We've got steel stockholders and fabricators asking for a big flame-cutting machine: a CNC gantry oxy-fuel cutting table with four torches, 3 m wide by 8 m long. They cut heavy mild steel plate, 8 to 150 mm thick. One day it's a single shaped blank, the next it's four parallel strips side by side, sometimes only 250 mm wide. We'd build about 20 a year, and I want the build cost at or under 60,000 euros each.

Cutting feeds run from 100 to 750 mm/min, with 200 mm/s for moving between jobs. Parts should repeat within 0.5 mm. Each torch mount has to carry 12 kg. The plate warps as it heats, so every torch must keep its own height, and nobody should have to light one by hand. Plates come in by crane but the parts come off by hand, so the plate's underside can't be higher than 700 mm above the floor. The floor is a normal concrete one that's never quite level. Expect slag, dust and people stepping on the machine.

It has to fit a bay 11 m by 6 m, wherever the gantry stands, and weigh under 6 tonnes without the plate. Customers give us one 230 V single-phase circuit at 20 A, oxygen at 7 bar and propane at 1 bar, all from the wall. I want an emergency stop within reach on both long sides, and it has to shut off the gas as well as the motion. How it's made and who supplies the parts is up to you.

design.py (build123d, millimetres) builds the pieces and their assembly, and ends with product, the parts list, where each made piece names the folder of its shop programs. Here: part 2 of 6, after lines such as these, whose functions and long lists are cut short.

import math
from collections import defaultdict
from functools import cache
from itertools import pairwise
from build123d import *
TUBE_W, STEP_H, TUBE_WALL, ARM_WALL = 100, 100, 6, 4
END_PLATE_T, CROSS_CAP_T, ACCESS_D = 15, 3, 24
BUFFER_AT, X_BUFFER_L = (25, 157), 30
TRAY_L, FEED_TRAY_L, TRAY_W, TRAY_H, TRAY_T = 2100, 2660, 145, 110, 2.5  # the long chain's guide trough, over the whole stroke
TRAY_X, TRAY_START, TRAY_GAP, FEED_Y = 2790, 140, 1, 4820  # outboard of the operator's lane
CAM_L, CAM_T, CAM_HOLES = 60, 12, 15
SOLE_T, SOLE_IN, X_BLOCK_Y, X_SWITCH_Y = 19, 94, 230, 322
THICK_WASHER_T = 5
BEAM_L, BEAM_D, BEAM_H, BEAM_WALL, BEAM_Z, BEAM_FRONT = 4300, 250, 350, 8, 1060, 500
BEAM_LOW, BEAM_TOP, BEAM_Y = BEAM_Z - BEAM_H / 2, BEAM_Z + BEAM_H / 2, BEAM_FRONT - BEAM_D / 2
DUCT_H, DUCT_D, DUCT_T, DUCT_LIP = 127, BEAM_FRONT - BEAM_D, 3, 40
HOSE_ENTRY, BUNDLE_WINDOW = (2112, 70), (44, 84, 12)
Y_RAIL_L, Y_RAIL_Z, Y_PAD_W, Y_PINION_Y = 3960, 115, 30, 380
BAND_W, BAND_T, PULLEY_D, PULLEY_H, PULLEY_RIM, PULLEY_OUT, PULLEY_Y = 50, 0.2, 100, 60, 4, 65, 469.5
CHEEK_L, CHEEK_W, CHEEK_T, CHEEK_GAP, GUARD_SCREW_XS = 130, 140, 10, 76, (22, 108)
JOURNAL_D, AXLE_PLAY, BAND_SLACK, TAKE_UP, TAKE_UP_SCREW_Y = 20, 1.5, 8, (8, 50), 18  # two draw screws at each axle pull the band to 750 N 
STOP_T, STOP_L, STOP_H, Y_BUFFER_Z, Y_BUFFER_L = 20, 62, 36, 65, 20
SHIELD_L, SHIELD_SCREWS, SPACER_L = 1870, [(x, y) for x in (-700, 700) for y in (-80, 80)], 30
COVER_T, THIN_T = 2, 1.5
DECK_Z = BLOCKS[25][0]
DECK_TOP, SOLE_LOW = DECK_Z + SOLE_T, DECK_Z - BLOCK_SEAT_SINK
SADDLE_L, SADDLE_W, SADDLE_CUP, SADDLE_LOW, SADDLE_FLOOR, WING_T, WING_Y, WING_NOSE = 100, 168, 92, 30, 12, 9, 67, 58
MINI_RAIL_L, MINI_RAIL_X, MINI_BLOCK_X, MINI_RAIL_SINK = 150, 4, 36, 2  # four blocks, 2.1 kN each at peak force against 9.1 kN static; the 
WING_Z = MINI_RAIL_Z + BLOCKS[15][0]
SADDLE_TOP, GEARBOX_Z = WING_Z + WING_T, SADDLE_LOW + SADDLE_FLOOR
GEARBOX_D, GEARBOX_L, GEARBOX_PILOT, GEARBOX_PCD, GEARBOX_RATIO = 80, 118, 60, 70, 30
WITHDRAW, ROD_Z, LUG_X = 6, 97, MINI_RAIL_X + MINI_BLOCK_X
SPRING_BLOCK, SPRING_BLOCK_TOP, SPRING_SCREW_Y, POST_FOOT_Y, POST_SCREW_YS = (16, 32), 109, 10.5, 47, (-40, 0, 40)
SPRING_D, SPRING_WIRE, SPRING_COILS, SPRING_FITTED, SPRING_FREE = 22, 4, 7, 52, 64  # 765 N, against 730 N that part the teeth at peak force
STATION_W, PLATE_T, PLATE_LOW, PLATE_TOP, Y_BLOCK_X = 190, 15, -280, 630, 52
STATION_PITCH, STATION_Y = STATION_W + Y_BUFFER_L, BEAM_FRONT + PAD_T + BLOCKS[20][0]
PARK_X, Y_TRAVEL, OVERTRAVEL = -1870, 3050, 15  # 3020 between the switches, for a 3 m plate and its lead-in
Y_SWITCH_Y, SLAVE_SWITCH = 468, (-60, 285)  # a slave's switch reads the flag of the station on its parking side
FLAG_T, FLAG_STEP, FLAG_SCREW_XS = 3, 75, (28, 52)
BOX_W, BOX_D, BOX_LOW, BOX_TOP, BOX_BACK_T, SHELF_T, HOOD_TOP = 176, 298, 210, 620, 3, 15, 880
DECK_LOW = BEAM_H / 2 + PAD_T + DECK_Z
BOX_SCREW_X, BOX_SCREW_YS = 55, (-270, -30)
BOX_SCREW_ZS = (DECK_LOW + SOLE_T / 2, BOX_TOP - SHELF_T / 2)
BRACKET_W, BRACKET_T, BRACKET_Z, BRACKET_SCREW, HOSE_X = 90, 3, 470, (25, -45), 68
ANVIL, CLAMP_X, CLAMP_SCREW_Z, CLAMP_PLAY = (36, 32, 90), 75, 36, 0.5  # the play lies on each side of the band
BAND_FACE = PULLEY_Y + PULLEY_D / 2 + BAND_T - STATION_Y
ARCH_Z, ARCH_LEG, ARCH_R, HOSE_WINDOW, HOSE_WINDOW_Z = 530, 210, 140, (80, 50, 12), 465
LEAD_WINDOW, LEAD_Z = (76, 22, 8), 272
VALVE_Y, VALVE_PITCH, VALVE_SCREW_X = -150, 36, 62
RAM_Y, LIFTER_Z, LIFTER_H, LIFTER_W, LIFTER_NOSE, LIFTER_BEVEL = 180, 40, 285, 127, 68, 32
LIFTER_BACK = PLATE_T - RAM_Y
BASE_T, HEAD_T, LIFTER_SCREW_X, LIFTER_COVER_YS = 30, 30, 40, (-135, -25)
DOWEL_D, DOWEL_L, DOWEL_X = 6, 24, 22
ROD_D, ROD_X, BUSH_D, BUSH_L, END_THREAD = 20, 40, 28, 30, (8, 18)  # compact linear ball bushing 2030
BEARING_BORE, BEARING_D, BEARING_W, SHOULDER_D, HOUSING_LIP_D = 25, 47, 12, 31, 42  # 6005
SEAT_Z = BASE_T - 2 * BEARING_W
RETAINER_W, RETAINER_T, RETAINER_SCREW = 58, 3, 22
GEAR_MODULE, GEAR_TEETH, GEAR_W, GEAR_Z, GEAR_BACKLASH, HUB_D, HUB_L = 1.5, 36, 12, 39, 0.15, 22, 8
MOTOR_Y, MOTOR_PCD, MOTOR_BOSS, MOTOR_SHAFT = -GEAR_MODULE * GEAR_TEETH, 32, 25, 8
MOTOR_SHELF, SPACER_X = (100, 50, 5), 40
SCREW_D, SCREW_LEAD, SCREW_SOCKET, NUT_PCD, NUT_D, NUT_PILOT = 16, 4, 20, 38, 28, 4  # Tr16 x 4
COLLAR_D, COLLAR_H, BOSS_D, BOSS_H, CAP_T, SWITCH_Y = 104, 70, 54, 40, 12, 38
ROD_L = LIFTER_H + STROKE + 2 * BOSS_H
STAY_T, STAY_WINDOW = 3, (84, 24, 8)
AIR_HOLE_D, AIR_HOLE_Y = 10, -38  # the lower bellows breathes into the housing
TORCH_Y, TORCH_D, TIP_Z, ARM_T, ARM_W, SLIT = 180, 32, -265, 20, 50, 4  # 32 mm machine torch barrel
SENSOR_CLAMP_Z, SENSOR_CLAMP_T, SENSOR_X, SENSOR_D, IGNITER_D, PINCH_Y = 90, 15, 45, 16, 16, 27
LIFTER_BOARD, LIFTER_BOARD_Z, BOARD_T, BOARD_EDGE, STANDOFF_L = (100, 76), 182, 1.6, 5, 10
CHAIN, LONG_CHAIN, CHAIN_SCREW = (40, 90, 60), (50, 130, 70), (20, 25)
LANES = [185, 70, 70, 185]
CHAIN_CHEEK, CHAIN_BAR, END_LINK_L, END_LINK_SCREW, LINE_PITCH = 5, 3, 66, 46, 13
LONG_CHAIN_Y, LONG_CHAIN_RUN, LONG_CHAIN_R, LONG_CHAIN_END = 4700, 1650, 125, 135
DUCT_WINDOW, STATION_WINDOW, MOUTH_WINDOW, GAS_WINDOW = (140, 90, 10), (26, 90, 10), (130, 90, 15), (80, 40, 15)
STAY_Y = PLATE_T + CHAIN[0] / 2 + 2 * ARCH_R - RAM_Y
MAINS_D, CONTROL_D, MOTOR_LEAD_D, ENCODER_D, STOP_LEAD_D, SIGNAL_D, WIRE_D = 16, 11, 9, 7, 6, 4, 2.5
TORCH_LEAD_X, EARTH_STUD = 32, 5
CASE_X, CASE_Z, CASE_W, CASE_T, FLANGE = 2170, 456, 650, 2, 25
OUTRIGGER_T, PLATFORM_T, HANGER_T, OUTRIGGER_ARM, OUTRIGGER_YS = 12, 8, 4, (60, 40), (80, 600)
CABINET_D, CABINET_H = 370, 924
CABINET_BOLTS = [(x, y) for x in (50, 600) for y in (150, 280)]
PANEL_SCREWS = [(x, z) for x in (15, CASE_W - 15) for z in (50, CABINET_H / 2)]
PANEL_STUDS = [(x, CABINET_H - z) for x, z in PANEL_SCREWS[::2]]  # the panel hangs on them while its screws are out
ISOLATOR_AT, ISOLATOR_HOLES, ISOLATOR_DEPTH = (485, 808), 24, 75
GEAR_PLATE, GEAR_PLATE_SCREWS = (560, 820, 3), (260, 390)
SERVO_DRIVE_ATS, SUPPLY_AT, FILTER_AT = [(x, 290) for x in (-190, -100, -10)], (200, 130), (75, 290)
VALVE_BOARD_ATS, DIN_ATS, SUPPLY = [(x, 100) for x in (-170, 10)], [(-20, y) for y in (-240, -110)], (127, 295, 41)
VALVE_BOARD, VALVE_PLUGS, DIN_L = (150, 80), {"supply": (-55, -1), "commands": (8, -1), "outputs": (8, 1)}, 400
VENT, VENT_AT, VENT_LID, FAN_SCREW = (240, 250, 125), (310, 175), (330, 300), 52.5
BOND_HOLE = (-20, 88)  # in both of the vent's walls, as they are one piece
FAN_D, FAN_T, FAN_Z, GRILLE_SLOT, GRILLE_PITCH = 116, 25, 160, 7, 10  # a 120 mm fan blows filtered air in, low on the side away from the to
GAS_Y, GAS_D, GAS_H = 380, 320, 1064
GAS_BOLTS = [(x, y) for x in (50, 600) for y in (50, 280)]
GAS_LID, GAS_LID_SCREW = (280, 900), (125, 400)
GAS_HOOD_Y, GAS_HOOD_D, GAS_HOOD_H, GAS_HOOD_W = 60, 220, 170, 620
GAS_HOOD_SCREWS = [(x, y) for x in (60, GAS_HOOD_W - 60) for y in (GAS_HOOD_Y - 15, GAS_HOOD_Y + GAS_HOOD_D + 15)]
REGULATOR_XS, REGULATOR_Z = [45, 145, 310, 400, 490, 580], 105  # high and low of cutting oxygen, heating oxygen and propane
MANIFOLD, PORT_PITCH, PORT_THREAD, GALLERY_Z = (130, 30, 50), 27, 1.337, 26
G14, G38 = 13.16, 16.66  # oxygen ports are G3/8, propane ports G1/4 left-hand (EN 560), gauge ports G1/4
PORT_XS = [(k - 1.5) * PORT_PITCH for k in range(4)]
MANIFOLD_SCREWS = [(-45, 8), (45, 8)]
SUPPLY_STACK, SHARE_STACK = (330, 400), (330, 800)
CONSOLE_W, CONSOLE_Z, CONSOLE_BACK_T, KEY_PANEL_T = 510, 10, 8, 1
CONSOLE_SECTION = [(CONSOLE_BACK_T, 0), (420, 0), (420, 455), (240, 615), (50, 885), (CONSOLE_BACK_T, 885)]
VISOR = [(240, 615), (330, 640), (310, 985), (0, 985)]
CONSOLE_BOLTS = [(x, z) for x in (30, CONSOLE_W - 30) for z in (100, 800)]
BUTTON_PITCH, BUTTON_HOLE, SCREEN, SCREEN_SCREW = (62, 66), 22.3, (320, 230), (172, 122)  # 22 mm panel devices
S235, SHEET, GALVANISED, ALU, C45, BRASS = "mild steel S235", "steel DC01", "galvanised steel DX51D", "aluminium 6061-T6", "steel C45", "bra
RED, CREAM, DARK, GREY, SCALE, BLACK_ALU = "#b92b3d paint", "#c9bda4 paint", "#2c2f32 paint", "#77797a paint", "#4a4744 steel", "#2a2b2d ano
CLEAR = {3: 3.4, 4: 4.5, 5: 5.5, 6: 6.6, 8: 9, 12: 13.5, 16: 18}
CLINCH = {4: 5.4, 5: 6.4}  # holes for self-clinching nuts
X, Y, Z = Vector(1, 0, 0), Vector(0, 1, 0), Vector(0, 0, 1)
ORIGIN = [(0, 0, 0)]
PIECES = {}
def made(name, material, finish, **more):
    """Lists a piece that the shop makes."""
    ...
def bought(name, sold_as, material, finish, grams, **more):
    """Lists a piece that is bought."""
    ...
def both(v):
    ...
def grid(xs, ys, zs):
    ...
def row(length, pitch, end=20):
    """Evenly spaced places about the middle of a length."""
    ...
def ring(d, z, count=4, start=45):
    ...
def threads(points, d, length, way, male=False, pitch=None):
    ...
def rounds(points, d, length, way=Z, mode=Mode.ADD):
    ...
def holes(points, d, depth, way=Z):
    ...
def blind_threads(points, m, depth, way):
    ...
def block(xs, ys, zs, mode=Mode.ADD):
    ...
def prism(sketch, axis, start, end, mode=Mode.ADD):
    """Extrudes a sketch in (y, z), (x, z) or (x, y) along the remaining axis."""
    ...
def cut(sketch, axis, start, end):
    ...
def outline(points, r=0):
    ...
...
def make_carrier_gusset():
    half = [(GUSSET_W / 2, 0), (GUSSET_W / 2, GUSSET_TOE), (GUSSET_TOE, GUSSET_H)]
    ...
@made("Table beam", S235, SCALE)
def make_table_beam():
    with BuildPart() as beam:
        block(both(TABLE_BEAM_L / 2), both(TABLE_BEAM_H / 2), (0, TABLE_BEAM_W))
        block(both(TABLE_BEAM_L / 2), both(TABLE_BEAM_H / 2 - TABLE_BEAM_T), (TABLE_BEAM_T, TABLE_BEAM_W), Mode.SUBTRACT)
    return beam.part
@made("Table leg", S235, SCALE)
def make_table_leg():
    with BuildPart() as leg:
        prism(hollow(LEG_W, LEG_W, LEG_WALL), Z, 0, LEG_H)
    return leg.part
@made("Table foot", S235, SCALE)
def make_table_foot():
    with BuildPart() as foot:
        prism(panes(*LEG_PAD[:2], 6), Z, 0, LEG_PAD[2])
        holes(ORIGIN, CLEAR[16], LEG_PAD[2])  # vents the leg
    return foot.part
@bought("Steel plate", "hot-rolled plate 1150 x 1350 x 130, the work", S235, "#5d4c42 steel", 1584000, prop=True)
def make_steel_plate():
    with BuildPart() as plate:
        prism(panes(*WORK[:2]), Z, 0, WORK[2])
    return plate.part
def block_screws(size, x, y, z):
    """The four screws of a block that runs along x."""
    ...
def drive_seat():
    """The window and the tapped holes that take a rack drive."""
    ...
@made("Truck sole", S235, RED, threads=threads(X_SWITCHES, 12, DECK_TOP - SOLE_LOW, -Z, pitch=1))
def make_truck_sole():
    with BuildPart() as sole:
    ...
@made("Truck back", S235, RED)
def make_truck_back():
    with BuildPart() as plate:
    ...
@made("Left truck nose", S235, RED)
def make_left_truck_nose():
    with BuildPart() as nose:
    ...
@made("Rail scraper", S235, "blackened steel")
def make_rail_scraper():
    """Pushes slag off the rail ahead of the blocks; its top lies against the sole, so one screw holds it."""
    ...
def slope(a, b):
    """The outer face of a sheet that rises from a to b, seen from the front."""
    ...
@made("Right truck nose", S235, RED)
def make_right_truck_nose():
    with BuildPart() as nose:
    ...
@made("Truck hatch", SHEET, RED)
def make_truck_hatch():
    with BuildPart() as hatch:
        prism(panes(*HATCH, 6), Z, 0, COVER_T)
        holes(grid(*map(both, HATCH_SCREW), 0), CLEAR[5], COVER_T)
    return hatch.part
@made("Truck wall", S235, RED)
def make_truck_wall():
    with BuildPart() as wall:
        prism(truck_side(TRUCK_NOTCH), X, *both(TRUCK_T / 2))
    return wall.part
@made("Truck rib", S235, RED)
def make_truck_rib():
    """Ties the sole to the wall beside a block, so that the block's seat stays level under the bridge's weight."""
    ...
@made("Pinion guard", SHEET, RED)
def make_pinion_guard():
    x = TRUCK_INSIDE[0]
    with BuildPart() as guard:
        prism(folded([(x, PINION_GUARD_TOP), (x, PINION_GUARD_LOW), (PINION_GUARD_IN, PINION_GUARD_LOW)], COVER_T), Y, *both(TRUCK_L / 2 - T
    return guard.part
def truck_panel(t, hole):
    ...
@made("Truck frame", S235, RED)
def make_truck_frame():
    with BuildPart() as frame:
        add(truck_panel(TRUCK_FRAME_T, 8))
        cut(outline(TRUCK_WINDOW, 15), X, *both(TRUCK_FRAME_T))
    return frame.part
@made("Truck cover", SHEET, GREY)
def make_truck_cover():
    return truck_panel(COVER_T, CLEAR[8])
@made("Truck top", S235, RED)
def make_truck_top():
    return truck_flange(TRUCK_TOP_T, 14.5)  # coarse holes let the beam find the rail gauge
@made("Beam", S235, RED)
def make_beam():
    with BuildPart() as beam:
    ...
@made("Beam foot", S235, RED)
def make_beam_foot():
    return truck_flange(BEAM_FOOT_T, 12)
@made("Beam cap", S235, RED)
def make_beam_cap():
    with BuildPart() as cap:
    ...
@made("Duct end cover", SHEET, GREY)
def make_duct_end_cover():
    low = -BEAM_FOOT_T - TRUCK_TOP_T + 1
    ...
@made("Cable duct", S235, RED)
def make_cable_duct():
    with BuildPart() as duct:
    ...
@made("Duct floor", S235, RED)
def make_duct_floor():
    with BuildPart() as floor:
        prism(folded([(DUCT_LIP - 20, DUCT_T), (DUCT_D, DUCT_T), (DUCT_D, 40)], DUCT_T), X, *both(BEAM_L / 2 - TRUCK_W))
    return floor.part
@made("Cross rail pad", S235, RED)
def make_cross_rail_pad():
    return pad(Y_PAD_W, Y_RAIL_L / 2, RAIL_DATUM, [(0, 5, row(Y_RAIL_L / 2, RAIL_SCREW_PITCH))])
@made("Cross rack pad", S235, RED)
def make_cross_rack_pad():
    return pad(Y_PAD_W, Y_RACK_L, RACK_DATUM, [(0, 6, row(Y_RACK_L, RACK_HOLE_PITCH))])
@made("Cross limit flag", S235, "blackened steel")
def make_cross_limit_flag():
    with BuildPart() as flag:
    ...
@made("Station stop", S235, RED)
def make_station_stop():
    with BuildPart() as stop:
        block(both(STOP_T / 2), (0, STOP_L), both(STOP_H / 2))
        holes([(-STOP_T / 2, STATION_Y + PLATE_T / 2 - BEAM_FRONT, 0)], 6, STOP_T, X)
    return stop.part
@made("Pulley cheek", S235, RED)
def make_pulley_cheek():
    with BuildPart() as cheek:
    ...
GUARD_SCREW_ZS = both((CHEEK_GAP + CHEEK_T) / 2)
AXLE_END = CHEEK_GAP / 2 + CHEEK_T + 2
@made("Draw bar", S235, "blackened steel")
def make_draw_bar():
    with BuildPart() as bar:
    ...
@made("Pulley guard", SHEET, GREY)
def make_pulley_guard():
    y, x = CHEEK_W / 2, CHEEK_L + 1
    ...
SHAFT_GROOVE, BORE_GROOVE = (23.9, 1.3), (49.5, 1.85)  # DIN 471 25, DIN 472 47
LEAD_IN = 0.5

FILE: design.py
@made("Band pulley", ALU, "aluminium")
def make_band_pulley():
    r, h, seat, w, c = PULLEY_D / 2, PULLEY_H / 2, BEARING_D / 2, BEARING_W, LEAD_IN
    rim = [(r + PULLEY_RIM, -h), (r + PULLEY_RIM, PULLEY_RIM - h), (r, PULLEY_RIM - h)]
    with BuildPart() as pulley:
        turned([(HOUSING_LIP_D / 2, -h), *rim, *((x, -z) for x, z in rim[::-1]), (seat + c, h), (seat, h - c), (seat, -w), (HOUSING_LIP_D / 2, -w)])
        holes([(0, 0, w)], *BORE_GROOVE)
    return pulley.part


def shaft_groove(z):
    turned([(SHAFT_GROOVE[0] / 2, z), (BEARING_BORE, z), (BEARING_BORE, z + SHAFT_GROOVE[1]), (SHAFT_GROOVE[0] / 2, z + SHAFT_GROOVE[1])], Mode.SUBTRACT)


@made("Pulley axle", C45, "blackened steel")
def make_pulley_axle():
    h, top, r, end, c = CHEEK_GAP / 2, CHEEK_GAP / 2 - AXLE_PLAY, BEARING_BORE / 2, JOURNAL_D / 2, LEAD_IN
    with BuildPart() as axle:
        turned([(0, -AXLE_END), (end - c, -AXLE_END), (end, c - AXLE_END), (end, AXLE_END - c), (end - c, AXLE_END), (0, AXLE_END)])
        turned([(0, -h), (SHOULDER_D / 2, -h), (SHOULDER_D / 2, -BEARING_W), (r, -BEARING_W), (r, top - c), (r - c, top), (0, top)])
        shaft_groove(BEARING_W)
        holes(grid(end, 0, GUARD_SCREW_ZS), 5, JOURNAL_D, -X)
    return axle.part


@made("Heat shield", GALVANISED, "#6a6764 steel")
def make_heat_shield():
    with BuildPart() as shield:
        prism(folded([(-BEAM_D / 2, 0), (BEAM_D / 2 + 25, 0), (BEAM_D / 2 + 25, 45)], COVER_T), X, *both(SHIELD_L / 2))
        holes([(x, y, 0) for x, y in SHIELD_SCREWS], 6.5, COVER_T)
    return shield.part


# ---- Rack drive

WING_SCREWS = [p for x in both(MINI_BLOCK_X) for y in both(WING_Y) for p in block_screws(15, MINI_RAIL_X + x, y, SADDLE_TOP)]
LUG_SCREW_YS = [WING_Y + y for y in both(SPRING_SCREW_Y)]


@made("Drive saddle", ALU, "aluminium")
def make_drive_saddle():
    with BuildPart() as saddle:
        block((-SADDLE_L / 2, WING_NOSE), both(SADDLE_W / 2), (WING_Z, SADDLE_TOP))
        prism(panes(SADDLE_L, SADDLE_CUP), Z, SADDLE_LOW, WING_Z)
        holes([(0, 0, GEARBOX_Z)], GEARBOX_D + 1, SADDLE_TOP)
        holes([(0, 0, SADDLE_LOW)], GEARBOX_PILOT, SADDLE_FLOOR)
        holes(ring(GEARBOX_PCD, SADDLE_LOW), CLEAR[6], SADDLE_FLOOR)
        holes(WING_SCREWS, CLEAR[3], WING_T, -Z)
        holes(grid(LUG_X, LUG_SCREW_YS, SADDLE_TOP), 5, WING_T, -Z)
    return saddle.part


@made("Tension post", ALU, "aluminium", threads=threads([(0, 0, -SPRING_BLOCK[0] / 2)], 8, SPRING_BLOCK[0], Z))
def make_tension_post():
    """About the spring's rod. It stands between the saddle's rails and reaches over one of them."""
    (far, near), tip = (y - WING_Y for y in both(POST_FOOT_Y)), SPRING_BLOCK[1] / 2
    low, arm, top = (z - ROD_Z for z in (DECK_TOP, WING_Z + 3, SPRING_BLOCK_TOP))
    with BuildPart() as post:
        prism(outline([(far, low), (near, low), (near, arm), (tip, arm), (tip, top), (far, top)]), Z, *both(SPRING_BLOCK[0] / 2))
        fillet(post.edges().filter_by(Axis.Z).sort_by_distance((near, arm, 0))[0], 7)
        holes([(0, 0, -SPRING_BLOCK[0] / 2)], 8, SPRING_BLOCK[0])
        holes(grid([y - WING_Y for y in POST_SCREW_YS], top, 0), CLEAR[5], top - low, -Y)
    return post.part


@made("Tension lug", ALU, "aluminium")
def make_tension_lug():
    with BuildPart() as lug:
        prism(panes(*SPRING_BLOCK), Z, SADDLE_TOP - ROD_Z, SPRING_BLOCK_TOP - ROD_Z)
        holes([(-SPRING_BLOCK[0] / 2, 0, 0)], 9.5, SPRING_BLOCK[0], X)
        holes(grid(0, both(SPRING_SCREW_Y), SADDLE_TOP - ROD_Z), CLEAR[5], SPRING_BLOCK_TOP - SADDLE_TOP)
    return lug.part


@made("Mesh spring", "spring steel", "blackened steel")
def make_mesh_spring():
    with BuildPart() as spring:
        rounds(ORIGIN, SPRING_D, SPRING_FITTED)  # the coil's envelope
        holes(ORIGIN, SPRING_D - 2 * SPRING_WIRE, SPRING_FITTED)
    return spring.part


# ---- Station


def board_holes(size, z=0):
    return grid(both(size[0] / 2 - BOARD_EDGE), both(size[1] / 2 - BOARD_EDGE), z)


CARRIAGE_SCREWS = [(x, PLATE_T, z) for bx in both(Y_BLOCK_X) for bz in both(Y_RAIL_Z) for x, z, _ in block_screws(20, bx, bz, 0)]
LIFTER_SCREW_ZS = (LIFTER_Z + BASE_T / 2, LIFTER_Z + LIFTER_H - HEAD_T / 2)
ARCH_SCREWS = grid(both(CHAIN_SCREW[1]), PLATE_T, ARCH_Z + CHAIN_SCREW[0])
DOWELS = grid(both(DOWEL_X), PLATE_T, LIFTER_SCREW_ZS)  # they keep the lifter's base and head in line
DECK_FRONT = STATION_Y - Y_PINION_Y


@made("Carriage plate", ALU, BLACK_ALU, threads=threads([(CLAMP_X, 0, 0)], 8, PLATE_T, Y))
def make_carriage_plate():
    with BuildPart() as plate:
        block(both(STATION_W / 2), (0, PLATE_T), (PLATE_LOW, PLATE_TOP))
        holes(CARRIAGE_SCREWS, CLEAR[5], PLATE_T, -Y)
        holes(grid(both(BOX_SCREW_X), 0, BOX_SCREW_ZS) + grid(CLAMP_X, 0, both(CLAMP_SCREW_Z)), CLEAR[6], PLATE_T, Y)
        holes(grid(both(LIFTER_SCREW_X), 0, LIFTER_SCREW_ZS), CLEAR[8], PLATE_T, Y)
        holes([(CLAMP_X, 0, 0)], 8, PLATE_T, Y)
        holes(ARCH_SCREWS, 5, PLATE_T, -Y)
        holes(DOWELS, DOWEL_D, PLATE_T, -Y)
        cut(panes(*LEAD_WINDOW, [(0, LEAD_Z)]), Y, 0, PLATE_T)
        cut(panes(*HOSE_WINDOW, [(0, HOSE_WINDOW_Z)]), Y, 0, PLATE_T)
        blind_threads([(x, PLATE_T, LIFTER_BOARD_Z + z) for x, z, _ in board_holes(LIFTER_BOARD)], 3, 7, -Y)
        blind_threads([(STATION_W / 2, PLATE_T / 2, Y_BUFFER_Z)], 6, 20, -X)
    return plate.part


def box_floor_threads(front, z):
    """Tapped holes round the edge of the deck or shelf, whose +x points at the carriage plate."""
    blind_threads(grid(front, both(BOX_SCREW_X), z), 6, 17, -X)
    blind_threads(grid(front - BOX_D, both(BOX_SCREW_X), z), 5, 10, X)
    for s in both(1):
        blind_threads(grid([front + y for y in BOX_SCREW_YS], s * BOX_W / 2, z), 5, 10, Y * -s)


Y_SWITCHES = [(Y_SWITCH_Y - Y_PINION_Y, 0, DECK_Z), (SLAVE_SWITCH[1] - Y_PINION_Y, -SLAVE_SWITCH[0], DECK_Z)]  # the master's, a slave's


@made("Station deck", ALU, "aluminium", threads=threads(Y_SWITCHES, 12, SOLE_T, Z, pitch=1))
def make_station_deck():
    with BuildPart() as deck:
        block((DECK_FRONT - BOX_D, DECK_FRONT), both(BOX_W / 2), (DECK_Z, DECK_TOP))
        drive_seat()
        holes(Y_SWITCHES, 12, SOLE_T)  # M12 x 1
        holes(grid(SLAVE_SWITCH[1] - Y_PINION_Y, [-x for x in FLAG_SCREW_XS], DECK_Z), 5, SOLE_T)
        box_floor_threads(DECK_FRONT, DECK_Z + SOLE_T / 2)
    return deck.part


@made("Station flag", S235, "blackened steel")
def make_station_flag():
    """Hangs under a slave's deck and reaches under the next station's switch, which it trips before the buffer is met."""
    low, tip = BEAM_H / 2 + CAM_T - DECK_LOW, STATION_PITCH + SLAVE_SWITCH[0] + OVERTRAVEL
    with BuildPart() as flag:
        prism(folded([(tip, low), (FLAG_STEP, low), (FLAG_STEP, 0), (FLAG_SCREW_XS[0] - CAM_T, 0)], FLAG_T, 4), Y, *both(CAM_T))
        holes(grid(FLAG_SCREW_XS, 0, 0), CLEAR[5], FLAG_T, -Z)
    return flag.part


SHELF_WINDOW, SHELF_WINDOW_XS = (56, 130), (VALVE_Y - 92, VALVE_Y + 92)


@made("Valve shelf", ALU, "aluminium")
def make_valve_shelf():
    with BuildPart() as shelf:
        block((-BOX_D, 0), both(BOX_W / 2), (-SHELF_T, 0))
        cut(panes(*SHELF_WINDOW, 12, [(x, 0) for x in SHELF_WINDOW_XS]), Z, -SHELF_T, 0)
        holes(grid(VALVE_Y, both(VALVE_SCREW_X), 0), 5, SHELF_T, -Z)
        box_floor_threads(0, -SHELF_T / 2)
    return shelf.part


STATION_WINDOW_Z = BRACKET_Z + CHAIN[0] / 2 + 2.5 * LINE_PITCH


@made("Station back", S235, DARK)
def make_station_back():
    with BuildPart() as back:
        block(both(BOX_W / 2), (-BOX_BACK_T, 0), (BOX_LOW, BOX_TOP))
        holes(grid(both(BOX_SCREW_X), 0, BOX_SCREW_ZS), CLEAR[5], BOX_BACK_T, -Y)
        holes(grid(both(BRACKET_SCREW[0]), 0, BRACKET_Z + BRACKET_SCREW[1]), CLINCH[5], BOX_BACK_T, -Y)
        cut(panes(*STATION_WINDOW, [(x, STATION_WINDOW_Z) for x in both(HOSE_X)]), Y, -BOX_BACK_T, 0)
    return back.part


@made("Station side", SHEET, GREY)
def make_station_side():
    with BuildPart() as side:
        block(both(THIN_T / 2), (-BOX_D - BOX_BACK_T, -1), (BOX_LOW, BOX_TOP))
        holes(grid(-THIN_T / 2, BOX_SCREW_YS, BOX_SCREW_ZS), CLEAR[5], THIN_T, X)
    return side.part


@made("Station hood", SHEET, DARK)
def make_station_hood():
    rear = -BOX_D - BOX_BACK_T
    with BuildPart() as hood:
        prism(folded([(-1, PLATE_TOP - BOX_TOP), (-1, HOOD_TOP - BOX_TOP), (rear, HOOD_TOP - BOX_TOP), (rear, 1)], THIN_T), X, *both(BOX_W / 2 + THIN_T))
    return hood.part


@made("Station hood side", SHEET, DARK)
def make_station_hood_side():
    rear = -BOX_D - BOX_BACK_T
    with BuildPart() as side:
        prism(outline([(-1, -18), (-1, HOOD_TOP - BOX_TOP), (rear, HOOD_TOP - BOX_TOP), (rear, -18)], 2 * THIN_T), X, *both(THIN_T / 2))
        holes(grid(-THIN_T / 2, BOX_SCREW_YS, -SHELF_T / 2), CLEAR[5], THIN_T, X)
    return side.part


BOX_REAR = STATION_Y - BOX_D - BOX_BACK_T


def chain_bracket(lane):
    with BuildPart() as bracket:
        prism(folded([(0, -65), (0, 0), (lane - BOX_REAR - CHAIN[1] / 2, 0)], BRACKET_T), X, *both(BRACKET_W / 2))
        holes(grid(both(BRACKET_SCREW[0]), 0, BRACKET_SCREW[1]), CLEAR[5], BRACKET_T, -Y)
        holes(grid(0, [lane - BOX_REAR + y for y in both(CHAIN_SCREW[1])], 0), CLINCH[5], BRACKET_T, -Z)
    return bracket.part


@made("Short chain bracket", S235, DARK)
def make_short_chain_bracket():
    return chain_bracket(LANES[0])


@made("Long chain bracket", S235, DARK)
def make_long_chain_bracket():
    return chain_bracket(LANES[1])


BAND_WAY, BAND_SEAT = BAND_W + 6, BAND_T - BAND_FACE


def band_jaw(depth):
    with BuildPart() as jaw:
        block(both(ANVIL[2] / 2), both(ANVIL[0] / 2), (-ANVIL[1], 0))
        block(both(BAND_WAY / 2), both(ANVIL[0] / 2), (-depth, 0), Mode.SUBTRACT)
        blind_threads(grid(both(CLAMP_SCREW_Z), 0, 0), 6, 12, -Z)
    return jaw.part


@made("Band clamp jaw", S235, "blackened steel")
def make_band_clamp_jaw():
    return band_jaw(BAND_SEAT + CLAMP_PLAY)


@made("Master clamp jaw", S235, "blackened steel")
def make_master_clamp_jaw():
    return band_jaw(BAND_SEAT)


# ---- Lifter

LIFTER_HALF = [(LIFTER_W / 2, LIFTER_BACK), (LIFTER_W / 2, LIFTER_NOSE - LIFTER_BEVEL), (LIFTER_W / 2 - LIFTER_BEVEL, LIFTER_NOSE)]
RETAINER_SCREWS = grid(both(RETAINER_SCREW), both(RETAINER_SCREW), BASE_T)


def symmetric(half, r=0):
    return outline(half + [(-x, y) for x, y in half[::-1]], r)


def lifter_plate(t):
    with BuildPart() as plate:
        prism(symmetric(LIFTER_HALF), Z, 0, t)
        with Locations(*grid(both(ROD_X), 0, t)):
            CounterSinkHole(BUSH_D / 2, BUSH_D / 2 + LEAD_IN, counter_sink_angle=90)
        holes(grid(both(DOWEL_X), LIFTER_BACK, t / 2), DOWEL_D, DOWEL_L / 2 + 4, Y)
        holes([(0, SWITCH_Y, 0)], 12, t)  # M12 x 1
        blind_threads(grid(both(LIFTER_SCREW_X), LIFTER_BACK, t / 2), 8, 18, Y)
        for s in both(1):
            blind_threads(grid(s * LIFTER_W / 2, LIFTER_COVER_YS, HEAD_T / 2), 5, 10, X * -s)
    return plate.part


@made("Lifter base", ALU, BLACK_ALU, threads=threads([(0, SWITCH_Y, 0)], 12, BASE_T, Z, pitch=1))
def make_lifter_base():
    seat = BEARING_D / 2
    with BuildPart() as base:
        add(lifter_plate(BASE_T))
        turned([(0, 0), (HOUSING_LIP_D / 2, 0), (HOUSING_LIP_D / 2, SEAT_Z), (seat, SEAT_Z), (seat, BASE_T - LEAD_IN), (seat + LEAD_IN, BASE_T), (0, BASE_T)], Mode.SUBTRACT)
        blind_threads(RETAINER_SCREWS, 4, 10, -Z)
        blind_threads(grid(both(SPACER_X), MOTOR_Y, BASE_T), 5, 12, -Z)
        holes([(0, AIR_HOLE_Y, 0)], AIR_HOLE_D, BASE_T)
    return base.part


@made("Lifter head", ALU, BLACK_ALU, threads=threads([(0, SWITCH_Y, 0)], 12, HEAD_T, Z, pitch=1))
def make_lifter_head():
    with BuildPart() as head:
        add(lifter_plate(HEAD_T))
        holes(ORIGIN, SCREW_D + 2, HEAD_T)
    return head.part


@made("Lifter cover", SHEET, DARK)
def make_lifter_cover():
    with BuildPart() as cover:
        prism(folded([(0.5, LIFTER_NOSE + 1), *[(x, y + 1) for x, y in LIFTER_HALF[::-1]]], THIN_T), Z, *both(LIFTER_H / 2))
        holes(grid(LIFTER_W / 2, LIFTER_COVER_YS, both((LIFTER_H - HEAD_T) / 2)), CLEAR[5], THIN_T, X)
    return cover.part


@made("Bearing retainer", S235, "blackened steel")
def make_bearing_retainer():
    with BuildPart() as retainer:
        prism(panes(RETAINER_W, RETAINER_W, 6), Z, 0, RETAINER_T)
        holes(ORIGIN, HOUSING_LIP_D, RETAINER_T)
        holes(grid(both(RETAINER_SCREW), both(RETAINER_SCREW), 0), CLEAR[4], RETAINER_T)
    return retainer.part


WHEEL_END, WHEEL_BORE = 2, 17


@made("Nut wheel", C45, "steel")
def make_nut_wheel():
    r, top = BEARING_BORE / 2, GEAR_Z + GEAR_W
    with BuildPart() as wheel:
        turned([(0, WHEEL_END), (r - LEAD_IN, WHEEL_END), (r, WHEEL_END + LEAD_IN), (r, BASE_T), (SHOULDER_D / 2, BASE_T), (SHOULDER_D / 2, GEAR_Z), (0, GEAR_Z)])
        shaft_groove(SEAT_Z - SHAFT_GROOVE[1])
        prism(gear(GEAR_MODULE, GEAR_TEETH, GEAR_BACKLASH), Z, GEAR_Z, top)
        holes(ORIGIN, WHEEL_BORE, top)
        turned([(0, top - NUT_PILOT), (NUT_D / 2, top - NUT_PILOT), (NUT_D / 2, top - LEAD_IN), (NUT_D / 2 + LEAD_IN, top), (0, top)], Mode.SUBTRACT)  # centres the nut
        holes(ring(NUT_PCD, GEAR_Z, 3, 0), 5, GEAR_W)
    return wheel.part


@made("Motor gear", BRASS, "brass")
def make_motor_gear():
    with BuildPart() as wheel:
        prism(gear(GEAR_MODULE, GEAR_TEETH, GEAR_BACKLASH), Z, 0, GEAR_W)
        rounds([(0, 0, GEAR_W)], HUB_D, HUB_L)
        holes(ORIGIN, MOTOR_SHAFT, GEAR_W + HUB_L)
        holes([(0, 0, GEAR_W + HUB_L / 2)], 4, HUB_D / 2, X)
    return wheel.part


@made("Motor shelf", ALU, "aluminium")
def make_motor_shelf():
    w, d, t = MOTOR_SHELF
    with BuildPart() as shelf:
        prism(panes(w, d, 8), Z, 0, t)
        holes(ORIGIN, MOTOR_BOSS + 0.3, t)
        holes(ring(MOTOR_PCD, 0), CLEAR[4], t)
        holes(grid(both(SPACER_X), 0, 0), CLEAR[5], t)
    return shelf.part


@made("Ram rod", "hardened shaft steel", "ground steel")
def make_ram_rod():
    with BuildPart() as rod:
        rounds(ORIGIN, ROD_D, ROD_L)
        chamfer(rod.edges().filter_by(GeomType.CIRCLE), 2 * LEAD_IN)
        blind_threads(ORIGIN, *END_THREAD, Z)
        blind_threads([(0, 0, ROD_L)], *END_THREAD, -Z)
    return rod.part


def ram_end(t):
    """A disc under z = 0, with the boss that ends the stroke. It is screwed to the rods' faced ends while their four bushes hold them parallel."""
    r, boss, c = COLLAR_D / 2, BOSS_D / 2, LEAD_IN
    with BuildPart() as end:
        turned([(0, -t), (r - c, -t), (r, c - t), (r, 0), (boss, 0), (boss, BOSS_H - c), (boss - c, BOSS_H), (0, BOSS_H)])
        holes(grid(both(ROD_X), 0, 0), CLEAR[8], t, -Z)
    return end.part


@made("Ram cap", ALU, BLACK_ALU)
def make_ram_cap():
    return ram_end(CAP_T)


@made("Hose stay", S235, DARK)
def make_hose_stay():
    """Rides on the ram and holds the hoses, so that the arch rolls with the stroke and nothing pulls on the torch."""
    with BuildPart() as stay:
        prism(symmetric([(COLLAR_D / 2, -20), (COLLAR_D / 2, STAY_Y + 25)], 8), Z, 0, STAY_T)
        cut(panes(*STAY_WINDOW, [(0, STAY_Y)]), Z, 0, STAY_T)
        holes(grid(both(ROD_X), 0, 0), CLEAR[8], STAY_T)
    return stay.part


SOCKET_D, COLLAR_BORE = SCREW_D + 0.1, 15


@made("Ram collar", ALU, "#d2b48a anodised aluminium")
def make_ram_collar():
    with BuildPart() as collar:
        add(ram_end(COLLAR_H))
        holes([(0, 0, BOSS_H)], SOCKET_D, SCREW_SOCKET, -Z)
        holes(ORIGIN, CLEAR[8], BOSS_H)
        holes(ORIGIN, COLLAR_BORE, COLLAR_H, -Z)
        holes([(0, 0, BOSS_H - SCREW_SOCKET / 2)], 6, BOSS_D / 2, -Y)
    return collar.part


ARM_HALF = [(50, -20), (50, 20), (ARM_W / 2, 70), (ARM_W / 2, TORCH_Y + 38)]
SENSOR_CLAMP_HALF = [(SENSOR_X + 18, -24), (SENSOR_X + 18, 14), (ARM_W / 2, 14), (ARM_W / 2, 38)]


def torch_clamp(y, t):
    """A bore for the torch, slit toward +y and drawn shut by an M6 screw."""
    holes([(0, y, 0)], TORCH_D, t)
    block(both(SLIT / 2), (y, y + 2 * PINCH_Y), (0, t), Mode.SUBTRACT)
    holes([(0, y + PINCH_Y, t / 2)], CLEAR[6], ARM_W, X)
    holes([(0, y + PINCH_Y, t / 2)], 6, ARM_W, -X)


def arm_outline():
    with BuildSketch() as sketch:
        add(symmetric(ARM_HALF))
        fillet(sketch.vertices().filter_by(lambda v: v.Y < TORCH_Y), 15)
    return sketch.sketch


def sensor_clamp_outline():
    with BuildSketch() as sketch:
        add(symmetric(SENSOR_CLAMP_HALF))
        fillet(sketch.vertices().filter_by(lambda v: v.Y < PINCH_Y), 7)
    return sketch.sketch


@made("Torch arm", ALU, BLACK_ALU)
def make_torch_arm():
    with BuildPart() as arm:
        prism(arm_outline(), Z, 0, ARM_T)
        holes(grid(both(ROD_X), 0, 0), CLEAR[8], ARM_T)
        torch_clamp(TORCH_Y, ARM_T)
    return arm.part


@made("Sensor clamp", ALU, "aluminium")
def make_sensor_clamp():
    with BuildPart() as clamp:
        prism(sensor_clamp_outline(), Z, 0, SENSOR_CLAMP_T)
        torch_clamp(0, SENSOR_CLAMP_T)
        holes([(-SENSOR_X, 0, 0)], SENSOR_D + 0.2, SENSOR_CLAMP_T)
        holes([(SENSOR_X, 0, 0)], IGNITER_D + 0.2, SENSOR_CLAMP_T)
        for s in both(1):
            holes([(s * SENSOR_X, 0, SENSOR_CLAMP_T / 2)], 6, SENSOR_X, X * s)
    return clamp.part


def board(size):
    with BuildPart() as pcb:
        prism(panes(*size), Z, 0, BOARD_T)
        holes(board_holes(size), 3.2, BOARD_T)
    return pcb.part


@made("Lifter board", "FR4", "green plastic")
def make_lifter_board():
    return board(LIFTER_BOARD)


@made("Valve board", "FR4", "green plastic")
def make_valve_board():
    return board(VALVE_BOARD)


# ---- Outrigger, cabinets and console

PLATFORM_IN = BEAM_L / 2 + OUTRIGGER_T - CASE_X
FEED_X = TRAY_X - CASE_X
POWER_HOLE, GAS_HOLE, CONSOLE_LEAD, GROMMET_D = (540, 280), (530, 60), (25, 500), 36
GROMMET_LEADS = [(-9, 10), (1, STOP_LEAD_D), (10.5, 7)]  # place and diameter of the leads to controller, emergency stop and master valves
HANGER_H = CASE_Z - PLATFORM_T - (TRAY_Z + TRAY_T + 2 * LONG_CHAIN_R)
HANGER_SCREWS = grid(-LONG_CHAIN[1] / 2 - 35, both(15), HANGER_H)
HANGER_Y = LONG_CHAIN_END + END_LINK_SCREW


@made("Outrigger plate", S235, DARK)
def make_outrigger_plate():
    return truck_panel(OUTRIGGER_T, CLEAR[8])


@made("Outrigger arm", S235, DARK)
def make_outrigger_arm():
    with BuildPart() as arm:
        prism(hollow(*OUTRIGGER_ARM, ARM_WALL), X, PLATFORM_IN, CASE_W)
    return arm.part


@made("Platform", S235, DARK)
def make_platform():
    with BuildPart() as plate:
        block((PLATFORM_IN, CASE_W), (0, GAS_Y + GAS_D), (-PLATFORM_T, 0))
        holes([(x, y, 0) for x, y in CABINET_BOLTS] + [(x, GAS_Y + y, 0) for x, y in GAS_BOLTS], 8, PLATFORM_T, -Z)
        holes([(FEED_X + x, HANGER_Y + y, 0) for x, y, _ in HANGER_SCREWS], 5, PLATFORM_T, -Z)
        holes([(*POWER_HOLE, 0)], 44, PLATFORM_T, -Z)
        cut(panes(*GAS_WINDOW, [(GAS_HOLE[0], GAS_Y + GAS_HOLE[1])]), Z, -PLATFORM_T, 0)
    return plate.part


@made("Chain hanger", S235, DARK)
def make_chain_hanger():
    x = LONG_CHAIN[1] / 2 + 8
    with BuildPart() as hanger:
        prism(folded([(x - 20, 0), (-x, 0), (-x, HANGER_H), (-x - 45, HANGER_H)], HANGER_T, 5), Y, *both(30))
        holes(HANGER_SCREWS, CLEAR[5], HANGER_T, -Z)
        holes(grid(both(CHAIN_SCREW[1]), 0, 0), CLINCH[5], HANGER_T, -Z)
    return hanger.part


GEAR_PLATE_AT = (CASE_W / 2, CABINET_D - CASE_T - SPACER_L - GEAR_PLATE[2], CABINET_H / 2)
DUCT_MOUTH = (DUCT_D / 2 + 15, BEAM_LOW + DUCT_H / 2 - CASE_Z)
SHELL_EARTH, PANEL_EARTH = (120, CABINET_D - CASE_T, 28), (400, CASE_T, 120)
PLATE_EARTHS = grid((-200, -150, 75), -330, 0)  # to the shell, for the mains cord alone, to the panel


@made("Cabinet shell", SHEET, DARK)
def make_cabinet_shell():
    t = CASE_T
    with BuildPart() as shell:
        prism(folded([(CASE_W - FLANGE, t), (CASE_W, t), (CASE_W, CABINET_D), (0, CABINET_D), (0, t), (FLANGE, t)], t), Z, t, CABINET_H - t)
        holes([(x, t, z) for x, z in PANEL_SCREWS], CLINCH[5], t, Y)
        holes([(x, t, z) for x, z in PANEL_STUDS], EARTH_STUD, t, Y)
        holes([(CASE_W / 2 + x, CABINET_D, CABINET_H / 2 + z) for x, z, _ in grid(*map(both, GEAR_PLATE_SCREWS), 0)], CLINCH[5], t, -Y)
        holes([(CONSOLE_LEAD[0] + 5, CABINET_D, CONSOLE_LEAD[1])], GROMMET_D, t, -Y)
        holes([SHELL_EARTH], EARTH_STUD, t, Y)
        cut(panes(*MOUTH_WINDOW, [DUCT_MOUTH]), X, 0, t)
        holes([(CASE_W, CABINET_D / 2, FAN_Z)], FAN_D, t, -X)
        holes([(CASE_W, y, z) for y, z, _ in about((CABINET_D / 2, FAN_Z), FAN_SCREW, 0)], CLEAR[4], t, -X)
    return shell.part


@made("Cabinet floor", SHEET, DARK)
def make_cabinet_floor():
    with BuildPart() as floor:
        prism(outline([(0, CASE_T), (CASE_W, CASE_T), (CASE_W, CABINET_D), (0, CABINET_D)], 2 * CASE_T), Z, 0, CASE_T)
        holes([(x, y, 0) for x, y in CABINET_BOLTS], CLEAR[8], CASE_T)
        holes([(*POWER_HOLE, 0)], 25.3, CASE_T)  # M25 gland
    return floor.part


def about(at, half, z):
    return grid([at[0] + v for v in both(half)], [at[1] + v for v in both(half)], z)


@made("Cabinet roof", SHEET, DARK)
def make_cabinet_roof():
    with BuildPart() as roof:
        prism(outline([(0, CASE_T), (CASE_W, CASE_T), (CASE_W, CABINET_D), (0, CABINET_D)], 2 * CASE_T), Z, -CASE_T, 0)
        for y in row(FAN_D, GRILLE_PITCH, GRILLE_SLOT):
            cut(panes(round(math.sqrt(FAN_D**2 - 4 * y**2)), GRILLE_SLOT, 3, [(VENT_AT[0], VENT_AT[1] + y)]), Z, -CASE_T, 0)
        holes(about(VENT_AT, FAN_SCREW, 0), CLINCH[4], CASE_T, -Z)
    return roof.part


@made("Cabinet panel", SHEET, DARK)
def make_cabinet_panel():
    with BuildPart() as panel:
        prism(outline([(0, 1), (CASE_W, 1), (CASE_W, CABINET_H), (0, CABINET_H)], 3), Y, 0, CASE_T)
        holes([(x, 0, z) for x, z in PANEL_SCREWS + PANEL_STUDS], 6.5, CASE_T, Y)
        holes([(ISOLATOR_AT[0], 0, ISOLATOR_AT[1])], 12.5, CASE_T, Y)
        holes([PANEL_EARTH], EARTH_STUD, CASE_T, -Y)
        holes([(x, 0, z) for x, z, _ in about(ISOLATOR_AT, ISOLATOR_HOLES, 0)], CLEAR[4], CASE_T, Y)
    return panel.part


def pair(at, dx, dy, z):
    return [(at[0] + s * dx, at[1] + s * dy, z) for s in both(1)]


def case_screws(z):
    return [p for at in SERVO_DRIVE_ATS for p in pair(at, 0, DRIVE_FOOT, z)] + pair(FILTER_AT, 0, FILTER_FOOT, z) + pair(SWITCH_AT, 0, SWITCH_FOOT, z)


def din_screws(z):
    return [p for at in DIN_ATS for p in pair(at, DIN_L / 2 - 15, 0, z)]


DRIVE_FOOT, FILTER_FOOT, SWITCH_FOOT = 88, 52, 37
SWITCH_AT = (ISOLATOR_AT[0] - CASE_W / 2, ISOLATOR_AT[1] - CABINET_H / 2)  # the isolator's body, behind its handle
SUPPLY_SCREWS = grid(both(45), both(120), 0)

@made("Mounting plate", GALVANISED, "zinc steel")
def make_mounting_plate():
    w, h, t = GEAR_PLATE
    with BuildPart() as plate:
        prism(panes(w, h, 5), Z, -t, 0)
        holes(grid(*map(both, GEAR_PLATE_SCREWS), 0), CLEAR[5], t, -Z)
        holes(case_screws(0) + din_screws(0), CLINCH[5], t, -Z)
        holes(PLATE_EARTHS, EARTH_STUD, t, -Z)
        holes([Vector(p) + SUPPLY_AT for p in SUPPLY_SCREWS], CLEAR[4], t, -Z)
        holes([Vector(p) + at for at in VALVE_BOARD_ATS for p in board_holes(VALVE_BOARD)], 3, t, -Z)
    return plate.part


@made("Vent wall", SHEET, GREY)
def make_vent_wall():
    x, y, h = VENT[0] / 2, VENT[1] / 2, VENT[2]
    with BuildPart() as wall:
        prism(folded([(CASE_T - x, -y), (x, -y), (x, y)], CASE_T), Z, 0, h)
        cut(panes(VENT[0] - 60, 20, 4, [(0, h)]), Y, -y, 0)  # the air leaves under the lid
        cut(panes(VENT[1] - 60, 20, 4, [(0, h)]), X, x - CASE_T, x)
        holes([(x, -BOND_HOLE[0], BOND_HOLE[1])], EARTH_STUD, CASE_T, -X)
    return wall.part


@made("Vent lid", SHEET, GREY)
def make_vent_lid():
    with BuildPart() as lid:
        prism(panes(*VENT_LID, 5, [((VENT_LID[0] - VENT[0]) / 2 - 10, 0)]), Z, 0, CASE_T)
    return lid.part


HOSE_EXIT = (60, 964)


def gas_lid_screws(x):
    return [(x, GAS_D / 2 + y, GAS_H / 2 + z) for y, z, _ in grid(*map(both, GAS_LID_SCREW), 0)]


@made("Gas cabinet shell", SHEET, DARK)
def make_gas_cabinet_shell():
    t = CASE_T
    with BuildPart() as shell:
        prism(folded([(CASE_W, t), (CASE_W, GAS_D), (0, GAS_D), (0, t)], t), Z, t, GAS_H - t)
        cut(panes(CHEEK_W + 20, CHEEK_GAP + 50, 6, [(PULLEY_Y - GAS_Y, BEAM_Z - CASE_Z)]), X, 0, t)
        cut(panes(*BUNDLE_WINDOW, [HOSE_EXIT]), X, 0, t)
        cut(panes(GAS_LID[0] - 60, GAS_LID[1] - 40, 15, [(GAS_D / 2, GAS_H / 2)]), X, CASE_W - t, CASE_W)
        holes(gas_lid_screws(CASE_W), CLINCH[5], t, -X)
        holes([(x, GAS_D, CONSOLE_Z + z) for x, z in CONSOLE_BOLTS], CLEAR[8], t, -Y)
        holes([(CONSOLE_LEAD[0] + 80, GAS_D, CONSOLE_LEAD[1])], GROMMET_D, t, -Y)
    return shell.part


def stack_screws(at, y):
    return [(at[0] - z, y, at[1] + x) for x, z in MANIFOLD_SCREWS]


@made("Gas cabinet back", SHEET, DARK)
def make_gas_cabinet_back():
    with BuildPart() as back:
        block((0, CASE_W), (0, CASE_T), (CASE_T, GAS_H - CASE_T))
        holes(stack_screws(SUPPLY_STACK, 0) + stack_screws(SHARE_STACK, 0), CLEAR[5], CASE_T, Y)
        holes([(CONSOLE_LEAD[0] + 5, 0, CONSOLE_LEAD[1])], GROMMET_D, CASE_T, Y)
        holes([(x, 0, CONSOLE_Z + z) for x, z in CONSOLE_BOLTS], ACCESS_D, CASE_T, Y)  # vents, through which the key reaches the console's screws
    return back.part


@made("Gas cabinet floor", SHEET, DARK)
def make_gas_cabinet_floor():
    with BuildPart() as floor:
        prism(outline([(0, 0), (CASE_W, 0), (CASE_W, GAS_D), (0, GAS_D)], CASE_T), Z, 0, CASE_T)
        holes([(x, y, 0) for x, y in GAS_BOLTS], CLEAR[8], CASE_T)
        cut(panes(*GAS_WINDOW, [GAS_HOLE]), Z, 0, CASE_T)
    return floor.part


@made("Gas cabinet roof", SHEET, DARK)
def make_gas_cabinet_roof():
    with BuildPart() as roof:
        prism(outline([(0, 0), (CASE_W, 0), (CASE_W, GAS_D), (0, GAS_D)], CASE_T), Z, -CASE_T, 0)
        cut(panes(GAS_HOOD_W - 20, GAS_HOOD_D - 20, 15, [(GAS_HOOD_W / 2, GAS_HOOD_Y + GAS_HOOD_D / 2)]), Z, -CASE_T, 0)
        holes([(x, y, 0) for x, y in GAS_HOOD_SCREWS], CLINCH[5], CASE_T, -Z)
    return roof.part


@made("Gas cabinet lid", SHEET, DARK)
def make_gas_cabinet_lid():
    with BuildPart() as lid:
        prism(panes(*GAS_LID, 5), X, 0, CASE_T)
        holes(grid(0, *map(both, GAS_LID_SCREW)), CLEAR[5], CASE_T, X)
        cut(panes(160, 6, 2.5, [(0, -390 + 16 * k) for k in range(4)]), X, 0, CASE_T)  # lets leaked propane out
    return lid.part


REGULATOR_PORT, REGULATOR_SCREW, MASTER_SCREW_XS, MASTER_SCREW_Z = 13, 18, (90, 340, 490, 555), -25


@made("Gas hood", SHEET, DARK)
def make_gas_hood():
    front, t = GAS_HOOD_Y + GAS_HOOD_D, CASE_T
    with BuildPart() as hood:
        prism(folded([(front + FLANGE, t), (front, t), (front, GAS_HOOD_H), (GAS_HOOD_Y, GAS_HOOD_H), (GAS_HOOD_Y, t), (GAS_HOOD_Y - FLANGE, t)], t), X, t, GAS_HOOD_W - t)
        holes([(x, y, 0) for x, y in GAS_HOOD_SCREWS], 6.5, t)
        cut(panes(2 * REGULATOR_PORT + 16, 16, 7, [(x, REGULATOR_Z) for x in REGULATOR_XS]), Y, front - t, front)
        holes(grid(REGULATOR_XS, front, [REGULATOR_Z + z for z in both(REGULATOR_SCREW)]), CLEAR[5], t, -Y)
        holes(grid(MASTER_SCREW_XS, GAS_HOOD_Y, REGULATOR_Z + MASTER_SCREW_Z), CLEAR[5], t, Y)
    return hood.part


@made("Gas hood end", SHEET, DARK)
def make_gas_hood_end():
    with BuildPart() as end:
        prism(panes(GAS_HOOD_D, GAS_HOOD_H, 2 * CASE_T, [(GAS_HOOD_D / 2, GAS_HOOD_H / 2)]), X, 0, CASE_T)
    return end.part


PORT_CORES, PORT_DEPTH, GALLERY_L = {G14: 11.8, G38: 15.25}, 11, 115


def manifold(port):
    length, w, h = MANIFOLD
    with BuildPart() as bar:
        block(both(length / 2), both(w / 2), (0, h))
        for points, way, depth in ((grid(PORT_XS, 0, h), -Z, h - GALLERY_Z), ([(length / 2, 0, GALLERY_Z)], -X, GALLERY_L)):
            holes(points, port, PORT_DEPTH, way)
            holes(points, PORT_CORES[port], depth, way)
        holes([(x, -w / 2, z) for x, z in MANIFOLD_SCREWS], CLEAR[5], w, Y)
    return bar.part


@made("Manifold", BRASS, "brass")
def make_manifold():
    return manifold(G38)


@made("Fuel manifold", BRASS, "brass")
def make_fuel_manifold():
    return manifold(G14)


def desk_plane(k):
    """The outer face of the desk between two corners of its section, seen by the operator."""
    return slope(*(Vector(CONSOLE_W / 2, *p) for p in CONSOLE_SECTION[k : k + 2]))


KEY_PLANE, SCREEN_PLANE = desk_plane(2), desk_plane(3)
BUTTONS = grid([BUTTON_PITCH[0] * k for k in range(-3, 4)], [BUTTON_PITCH[1] * k for k in (1, 0, -1)], 0)


@made("Console desk", SHEET, DARK)
def make_console_desk():
    with BuildPart() as desk:
        prism(folded(CONSOLE_SECTION, CASE_T), X, CASE_T, CONSOLE_W - CASE_T)
        holes([KEY_PLANE.from_local_coords(p) for p in BUTTONS], BUTTON_HOLE, CASE_T, -KEY_PLANE.z_dir)
        holes([SCREEN_PLANE.from_local_coords(p) for p in grid(*map(both, SCREEN_SCREW), 0)], CLINCH[4], CASE_T, -SCREEN_PLANE.z_dir)
        extrude(SCREEN_PLANE * panes(SCREEN[0] + 4, SCREEN[1] + 4, 3), amount=-CASE_T, mode=Mode.SUBTRACT)
    return desk.part


@made("Key panel", "stainless steel 304", "#8d8478 steel")
def make_key_panel():
    with BuildPart() as panel:
        prism(panes(CONSOLE_W - 30, 3 * BUTTON_PITCH[1] + 20, 6), Z, 0, KEY_PANEL_T)
        holes(BUTTONS, BUTTON_HOLE, KEY_PANEL_T)
    return panel.part


@made("Console side", SHEET, DARK)
def make_console_side():
    with BuildPart() as side:
        prism(outline([(0, 0), *CONSOLE_SECTION[1:3], *VISOR], 2 * CASE_T), X, 0, CASE_T)
    return side.part


@made("Console back", S235, DARK)
def make_console_back():
    with BuildPart() as back:
        block((CASE_T, CONSOLE_W - CASE_T), (0, CONSOLE_BACK_T), (0, VISOR[-1][1] - CASE_T))
        cut(panes(CONSOLE_W - 100, 780, 20, [(CONSOLE_W / 2, 450)]), Y, 0, CONSOLE_BACK_T)
        holes([(x, 0, z) for x, z in CONSOLE_BOLTS], 8, CONSOLE_BACK_T, Y)
    return back.part


@made("Console visor", SHEET, DARK)
def make_console_visor():
    with BuildPart() as visor:
        prism(folded([(VISOR[2][0], -FLANGE), (VISOR[2][0], 0), (0, 0)], CASE_T), X, CASE_T, CONSOLE_W - CASE_T)
    return visor.part


# ---- Standard parts

SCREW_KINDS = {"Cap screw": "ISO4762", "Button screw": "ISO7380", "Hex bolt": "ISO4017", "Set screw": "ISO4026", "Stud": "ROD", "Sunk screw": "ISO10642", "Earth stud": "STUD", "Panel stud": "STUD"}
LOCKED_KINDS = ("Button screw", "Set screw", "Sunk screw")  # too short to keep their preload, so they come with a locking patch
CAP_HEADS = {3: (5.5, 2.5), 4: (7, 3), 5: (8.5, 4), 6: (10, 5), 8: (13, 6), 12: (18, 10)}  # head, key
BUTTON_HEADS = {4: (7.6, 2.5), 5: (9.5, 3), 6: (10.5, 4), 8: (14, 5)}
NUTS = {4: (7, 3.2), 5: (8, 4.7), 8: (13, 6.8), 12: (18, 6), 16: (24, 14.8)}  # across flats, height


@cache
def make_screw(kind, m, length):
    with BuildPart() as screw:
        rounds(ORIGIN, m, length, Z if SCREW_KINDS[kind] == "STUD" else -Z)  # a stud's head, which sinks flush into the sheet, is left out
        if kind == "Cap screw":
            rounds(ORIGIN, CAP_HEADS[m][0], m)
            cut(hexagon(CAP_HEADS[m][1]), Z, 0.45 * m, m)
        elif kind == "Button screw":
            r = BUTTON_HEADS[m][0] / 2
            turned([(0, 0), (r, 0), (r, 0.1 * m), (0.8 * r, 0.35 * m), (0.45 * r, 0.55 * m), (0, 0.55 * m)])
            cut(hexagon(BUTTON_HEADS[m][1]), Z, 0.22 * m, m)
        elif kind == "Hex bolt":
            prism(hexagon(NUTS[m][0]), Z, 0, 0.625 * m)
        elif kind == "Sunk screw":
            turned([(0, 0), (1.12 * m, 0), (0, -1.12 * m)])
            cut(hexagon(BUTTON_HEADS[m][1]), Z, -0.4 * m, 0)
        elif kind == "Set screw":
            cut(hexagon(m / 2), Z, -m / 2, 0)
    return screw.part


@cache
def make_nut(m, across=None, height=None):
    with BuildPart() as nut:
        prism(hexagon(across or NUTS[m][0]), Z, 0, height or NUTS[m][1])
        holes(ORIGIN, m, 2 * m)
    return nut.part


@cache
def make_dowel():
    with BuildPart() as pin:
        rounds(ORIGIN, DOWEL_D, DOWEL_L)
        chamfer(pin.edges().filter_by(GeomType.CIRCLE), DOWEL_D / 10)
    return pin.part


@cache
def make_clinch_nut(m):
    with BuildPart() as nut:
        rounds(ORIGIN, {4: 7.9, 5: 8.7}[m], 2)
        rounds(ORIGIN, CLINCH[m], 0.9, -Z)
        holes([(0, 0, 2)], m, m, -Z)
    return nut.part


PIECES.update({f"Clinch nut M{m}": {"bought": f"CLINCH M{m}"} for m in CLINCH})
PIECES.update({f"Nut M{m}": {"bought": f"ISO4032 M{m}"} for m in (4, 5, 8, 16)} | {"Dowel": {"bought": f"ISO2338 {DOWEL_D}x{DOWEL_L}"}})
PIECES.update({"Switch nut": {"bought": "ISO4035 M12x1"}, "Bearing inner ring": {"bought": "BEARING 6005"}, "Bearing outer ring": {"bought": "BEARING 6005"}})  # sealed; balls and seals are left out


@cache
def make_sleeve(bore, d, length):
    with BuildPart() as sleeve:
        rounds(ORIGIN, d, length)
        holes(ORIGIN, bore, length)
    return sleeve.part


@bought("Large washer", "large washer ISO 7093 M8", "zinc steel", "zinc steel", 6)
def make_large_washer():
    return make_sleeve(8.4, 24, 2)


@bought("Thick washer", "hardened washer DIN 6340 M12", C45, "blackened steel", 33)
def make_thick_washer():
    return make_sleeve(13, 35, THICK_WASHER_T)


@bought("Spacer", "aluminium spacer 5.3 x 10 x 30", "aluminium", "aluminium", 4.6)
def make_spacer():
    return make_sleeve(5.3, 10, SPACER_L)


@bought("Ram bush", "compact linear ball bushing 20 x 28 x 30, sealed, 1.1 kN", "bearing steel", "steel", 33)
def make_ram_bush():
    return make_sleeve(ROD_D + 0.02, BUSH_D, BUSH_L)  # pressed into its seat, it runs without play; the balls that fill this gap are left out


def circlip(bore, d, t):
    with BuildPart() as clip:
        add(make_sleeve(bore, d, t))
        block(both(d / 12), (-d, 0), (0, t), Mode.SUBTRACT)
    return clip.part


@bought("Shaft circlip", "shaft circlip DIN 471 25 x 1.2, groove 23.9 x 1.3", "spring steel", "blackened spring steel", 1.8, flexible=True)
def make_shaft_circlip():
    return circlip(SHAFT_GROOVE[0], 29.5, 1.2)


@bought("Bore circlip", "bore circlip DIN 472 47 x 1.75, groove 49.5 x 1.85", "spring steel", "blackened spring steel", 6.5, flexible=True)
def make_bore_circlip():
    return circlip(42, BORE_GROOVE[0], 1.75)


@bought("Standoff", "brass board pillar M3, 10 high, stud 6", "brass", "brass", 2, threads=threads(ORIGIN, 3, 6, -Z, True) + threads([(0, 0, STANDOFF_L)], 3, 7, -Z))
def make_standoff():
    with BuildPart() as standoff:
        prism(hexagon(5.5), Z, 0, STANDOFF_L)
        rounds(ORIGIN, 3, 6, -Z)
        holes([(0, 0, STANDOFF_L)], 3, 7, -Z)
    return standoff.part


def buffer(d, length, m, stud):
    with BuildPart() as rubber:
        rounds(ORIGIN, d, length)
        rounds(ORIGIN, m, stud, -Z)
    return rubber.part


@bought("Track buffer", "rubber stop buffer 40 x 30, stud M8 x 15", "rubber", "black rubber", 65, threads=threads(ORIGIN, 8, 15, -Z, True))
def make_track_buffer():
    return buffer(40, X_BUFFER_L, 8, 15)


@bought("Station buffer", "rubber stop buffer 20 x 20, stud M6 x 18", "rubber", "black rubber", 14, threads=threads(ORIGIN, 6, 18, -Z, True))
def make_station_buffer():
    return buffer(20, Y_BUFFER_L, 6, 18)


KNOB_STUD, THRUST_POINT, THRUST_PAD_FLOOR = 40, (6, 7.5), 5
BAND_CLAMP = "star knob 40, DIN 6336, with M8x40 thrust screw, DIN 6332, and swivel thrust pad 40"


@bought("Band clamp pad", BAND_CLAMP, "steel", "blackened steel", 50)
def make_band_clamp_pad():
    """It stands still on the band while the screw turns in it; it is drawn fast to the screw, without its snap ring"""
    with BuildPart() as shoe:
        turned([(0, 0), (19.5, 0), (20, 0.5), (20, 3), (8, THRUST_PAD_FLOOR), (8, 2 * THRUST_PAD_FLOOR), (0, 2 * THRUST_PAD_FLOOR)])
        holes([(0, 0, THRUST_PAD_FLOOR)], THRUST_POINT[0], THRUST_PAD_FLOOR)
    return shoe.part


@bought("Band clamp knob", BAND_CLAMP, "PA6 and steel", "black plastic", 36, threads=threads(ORIGIN, 8, KNOB_STUD - THRUST_POINT[1], -Z, True))
def make_band_clamp_knob():
    end = THRUST_POINT[1] - KNOB_STUD
    with BuildPart() as knob:
        turned([(0, end), (4, end), (4, 0), (9, 0), (9, 13), (20, 15), (20, 23), (17, 25), (0, 25)])
        rounds([(0, 0, end)], *THRUST_POINT, -Z)
        holes(ring(44, 12, 7), 11, 14)
    return knob.part
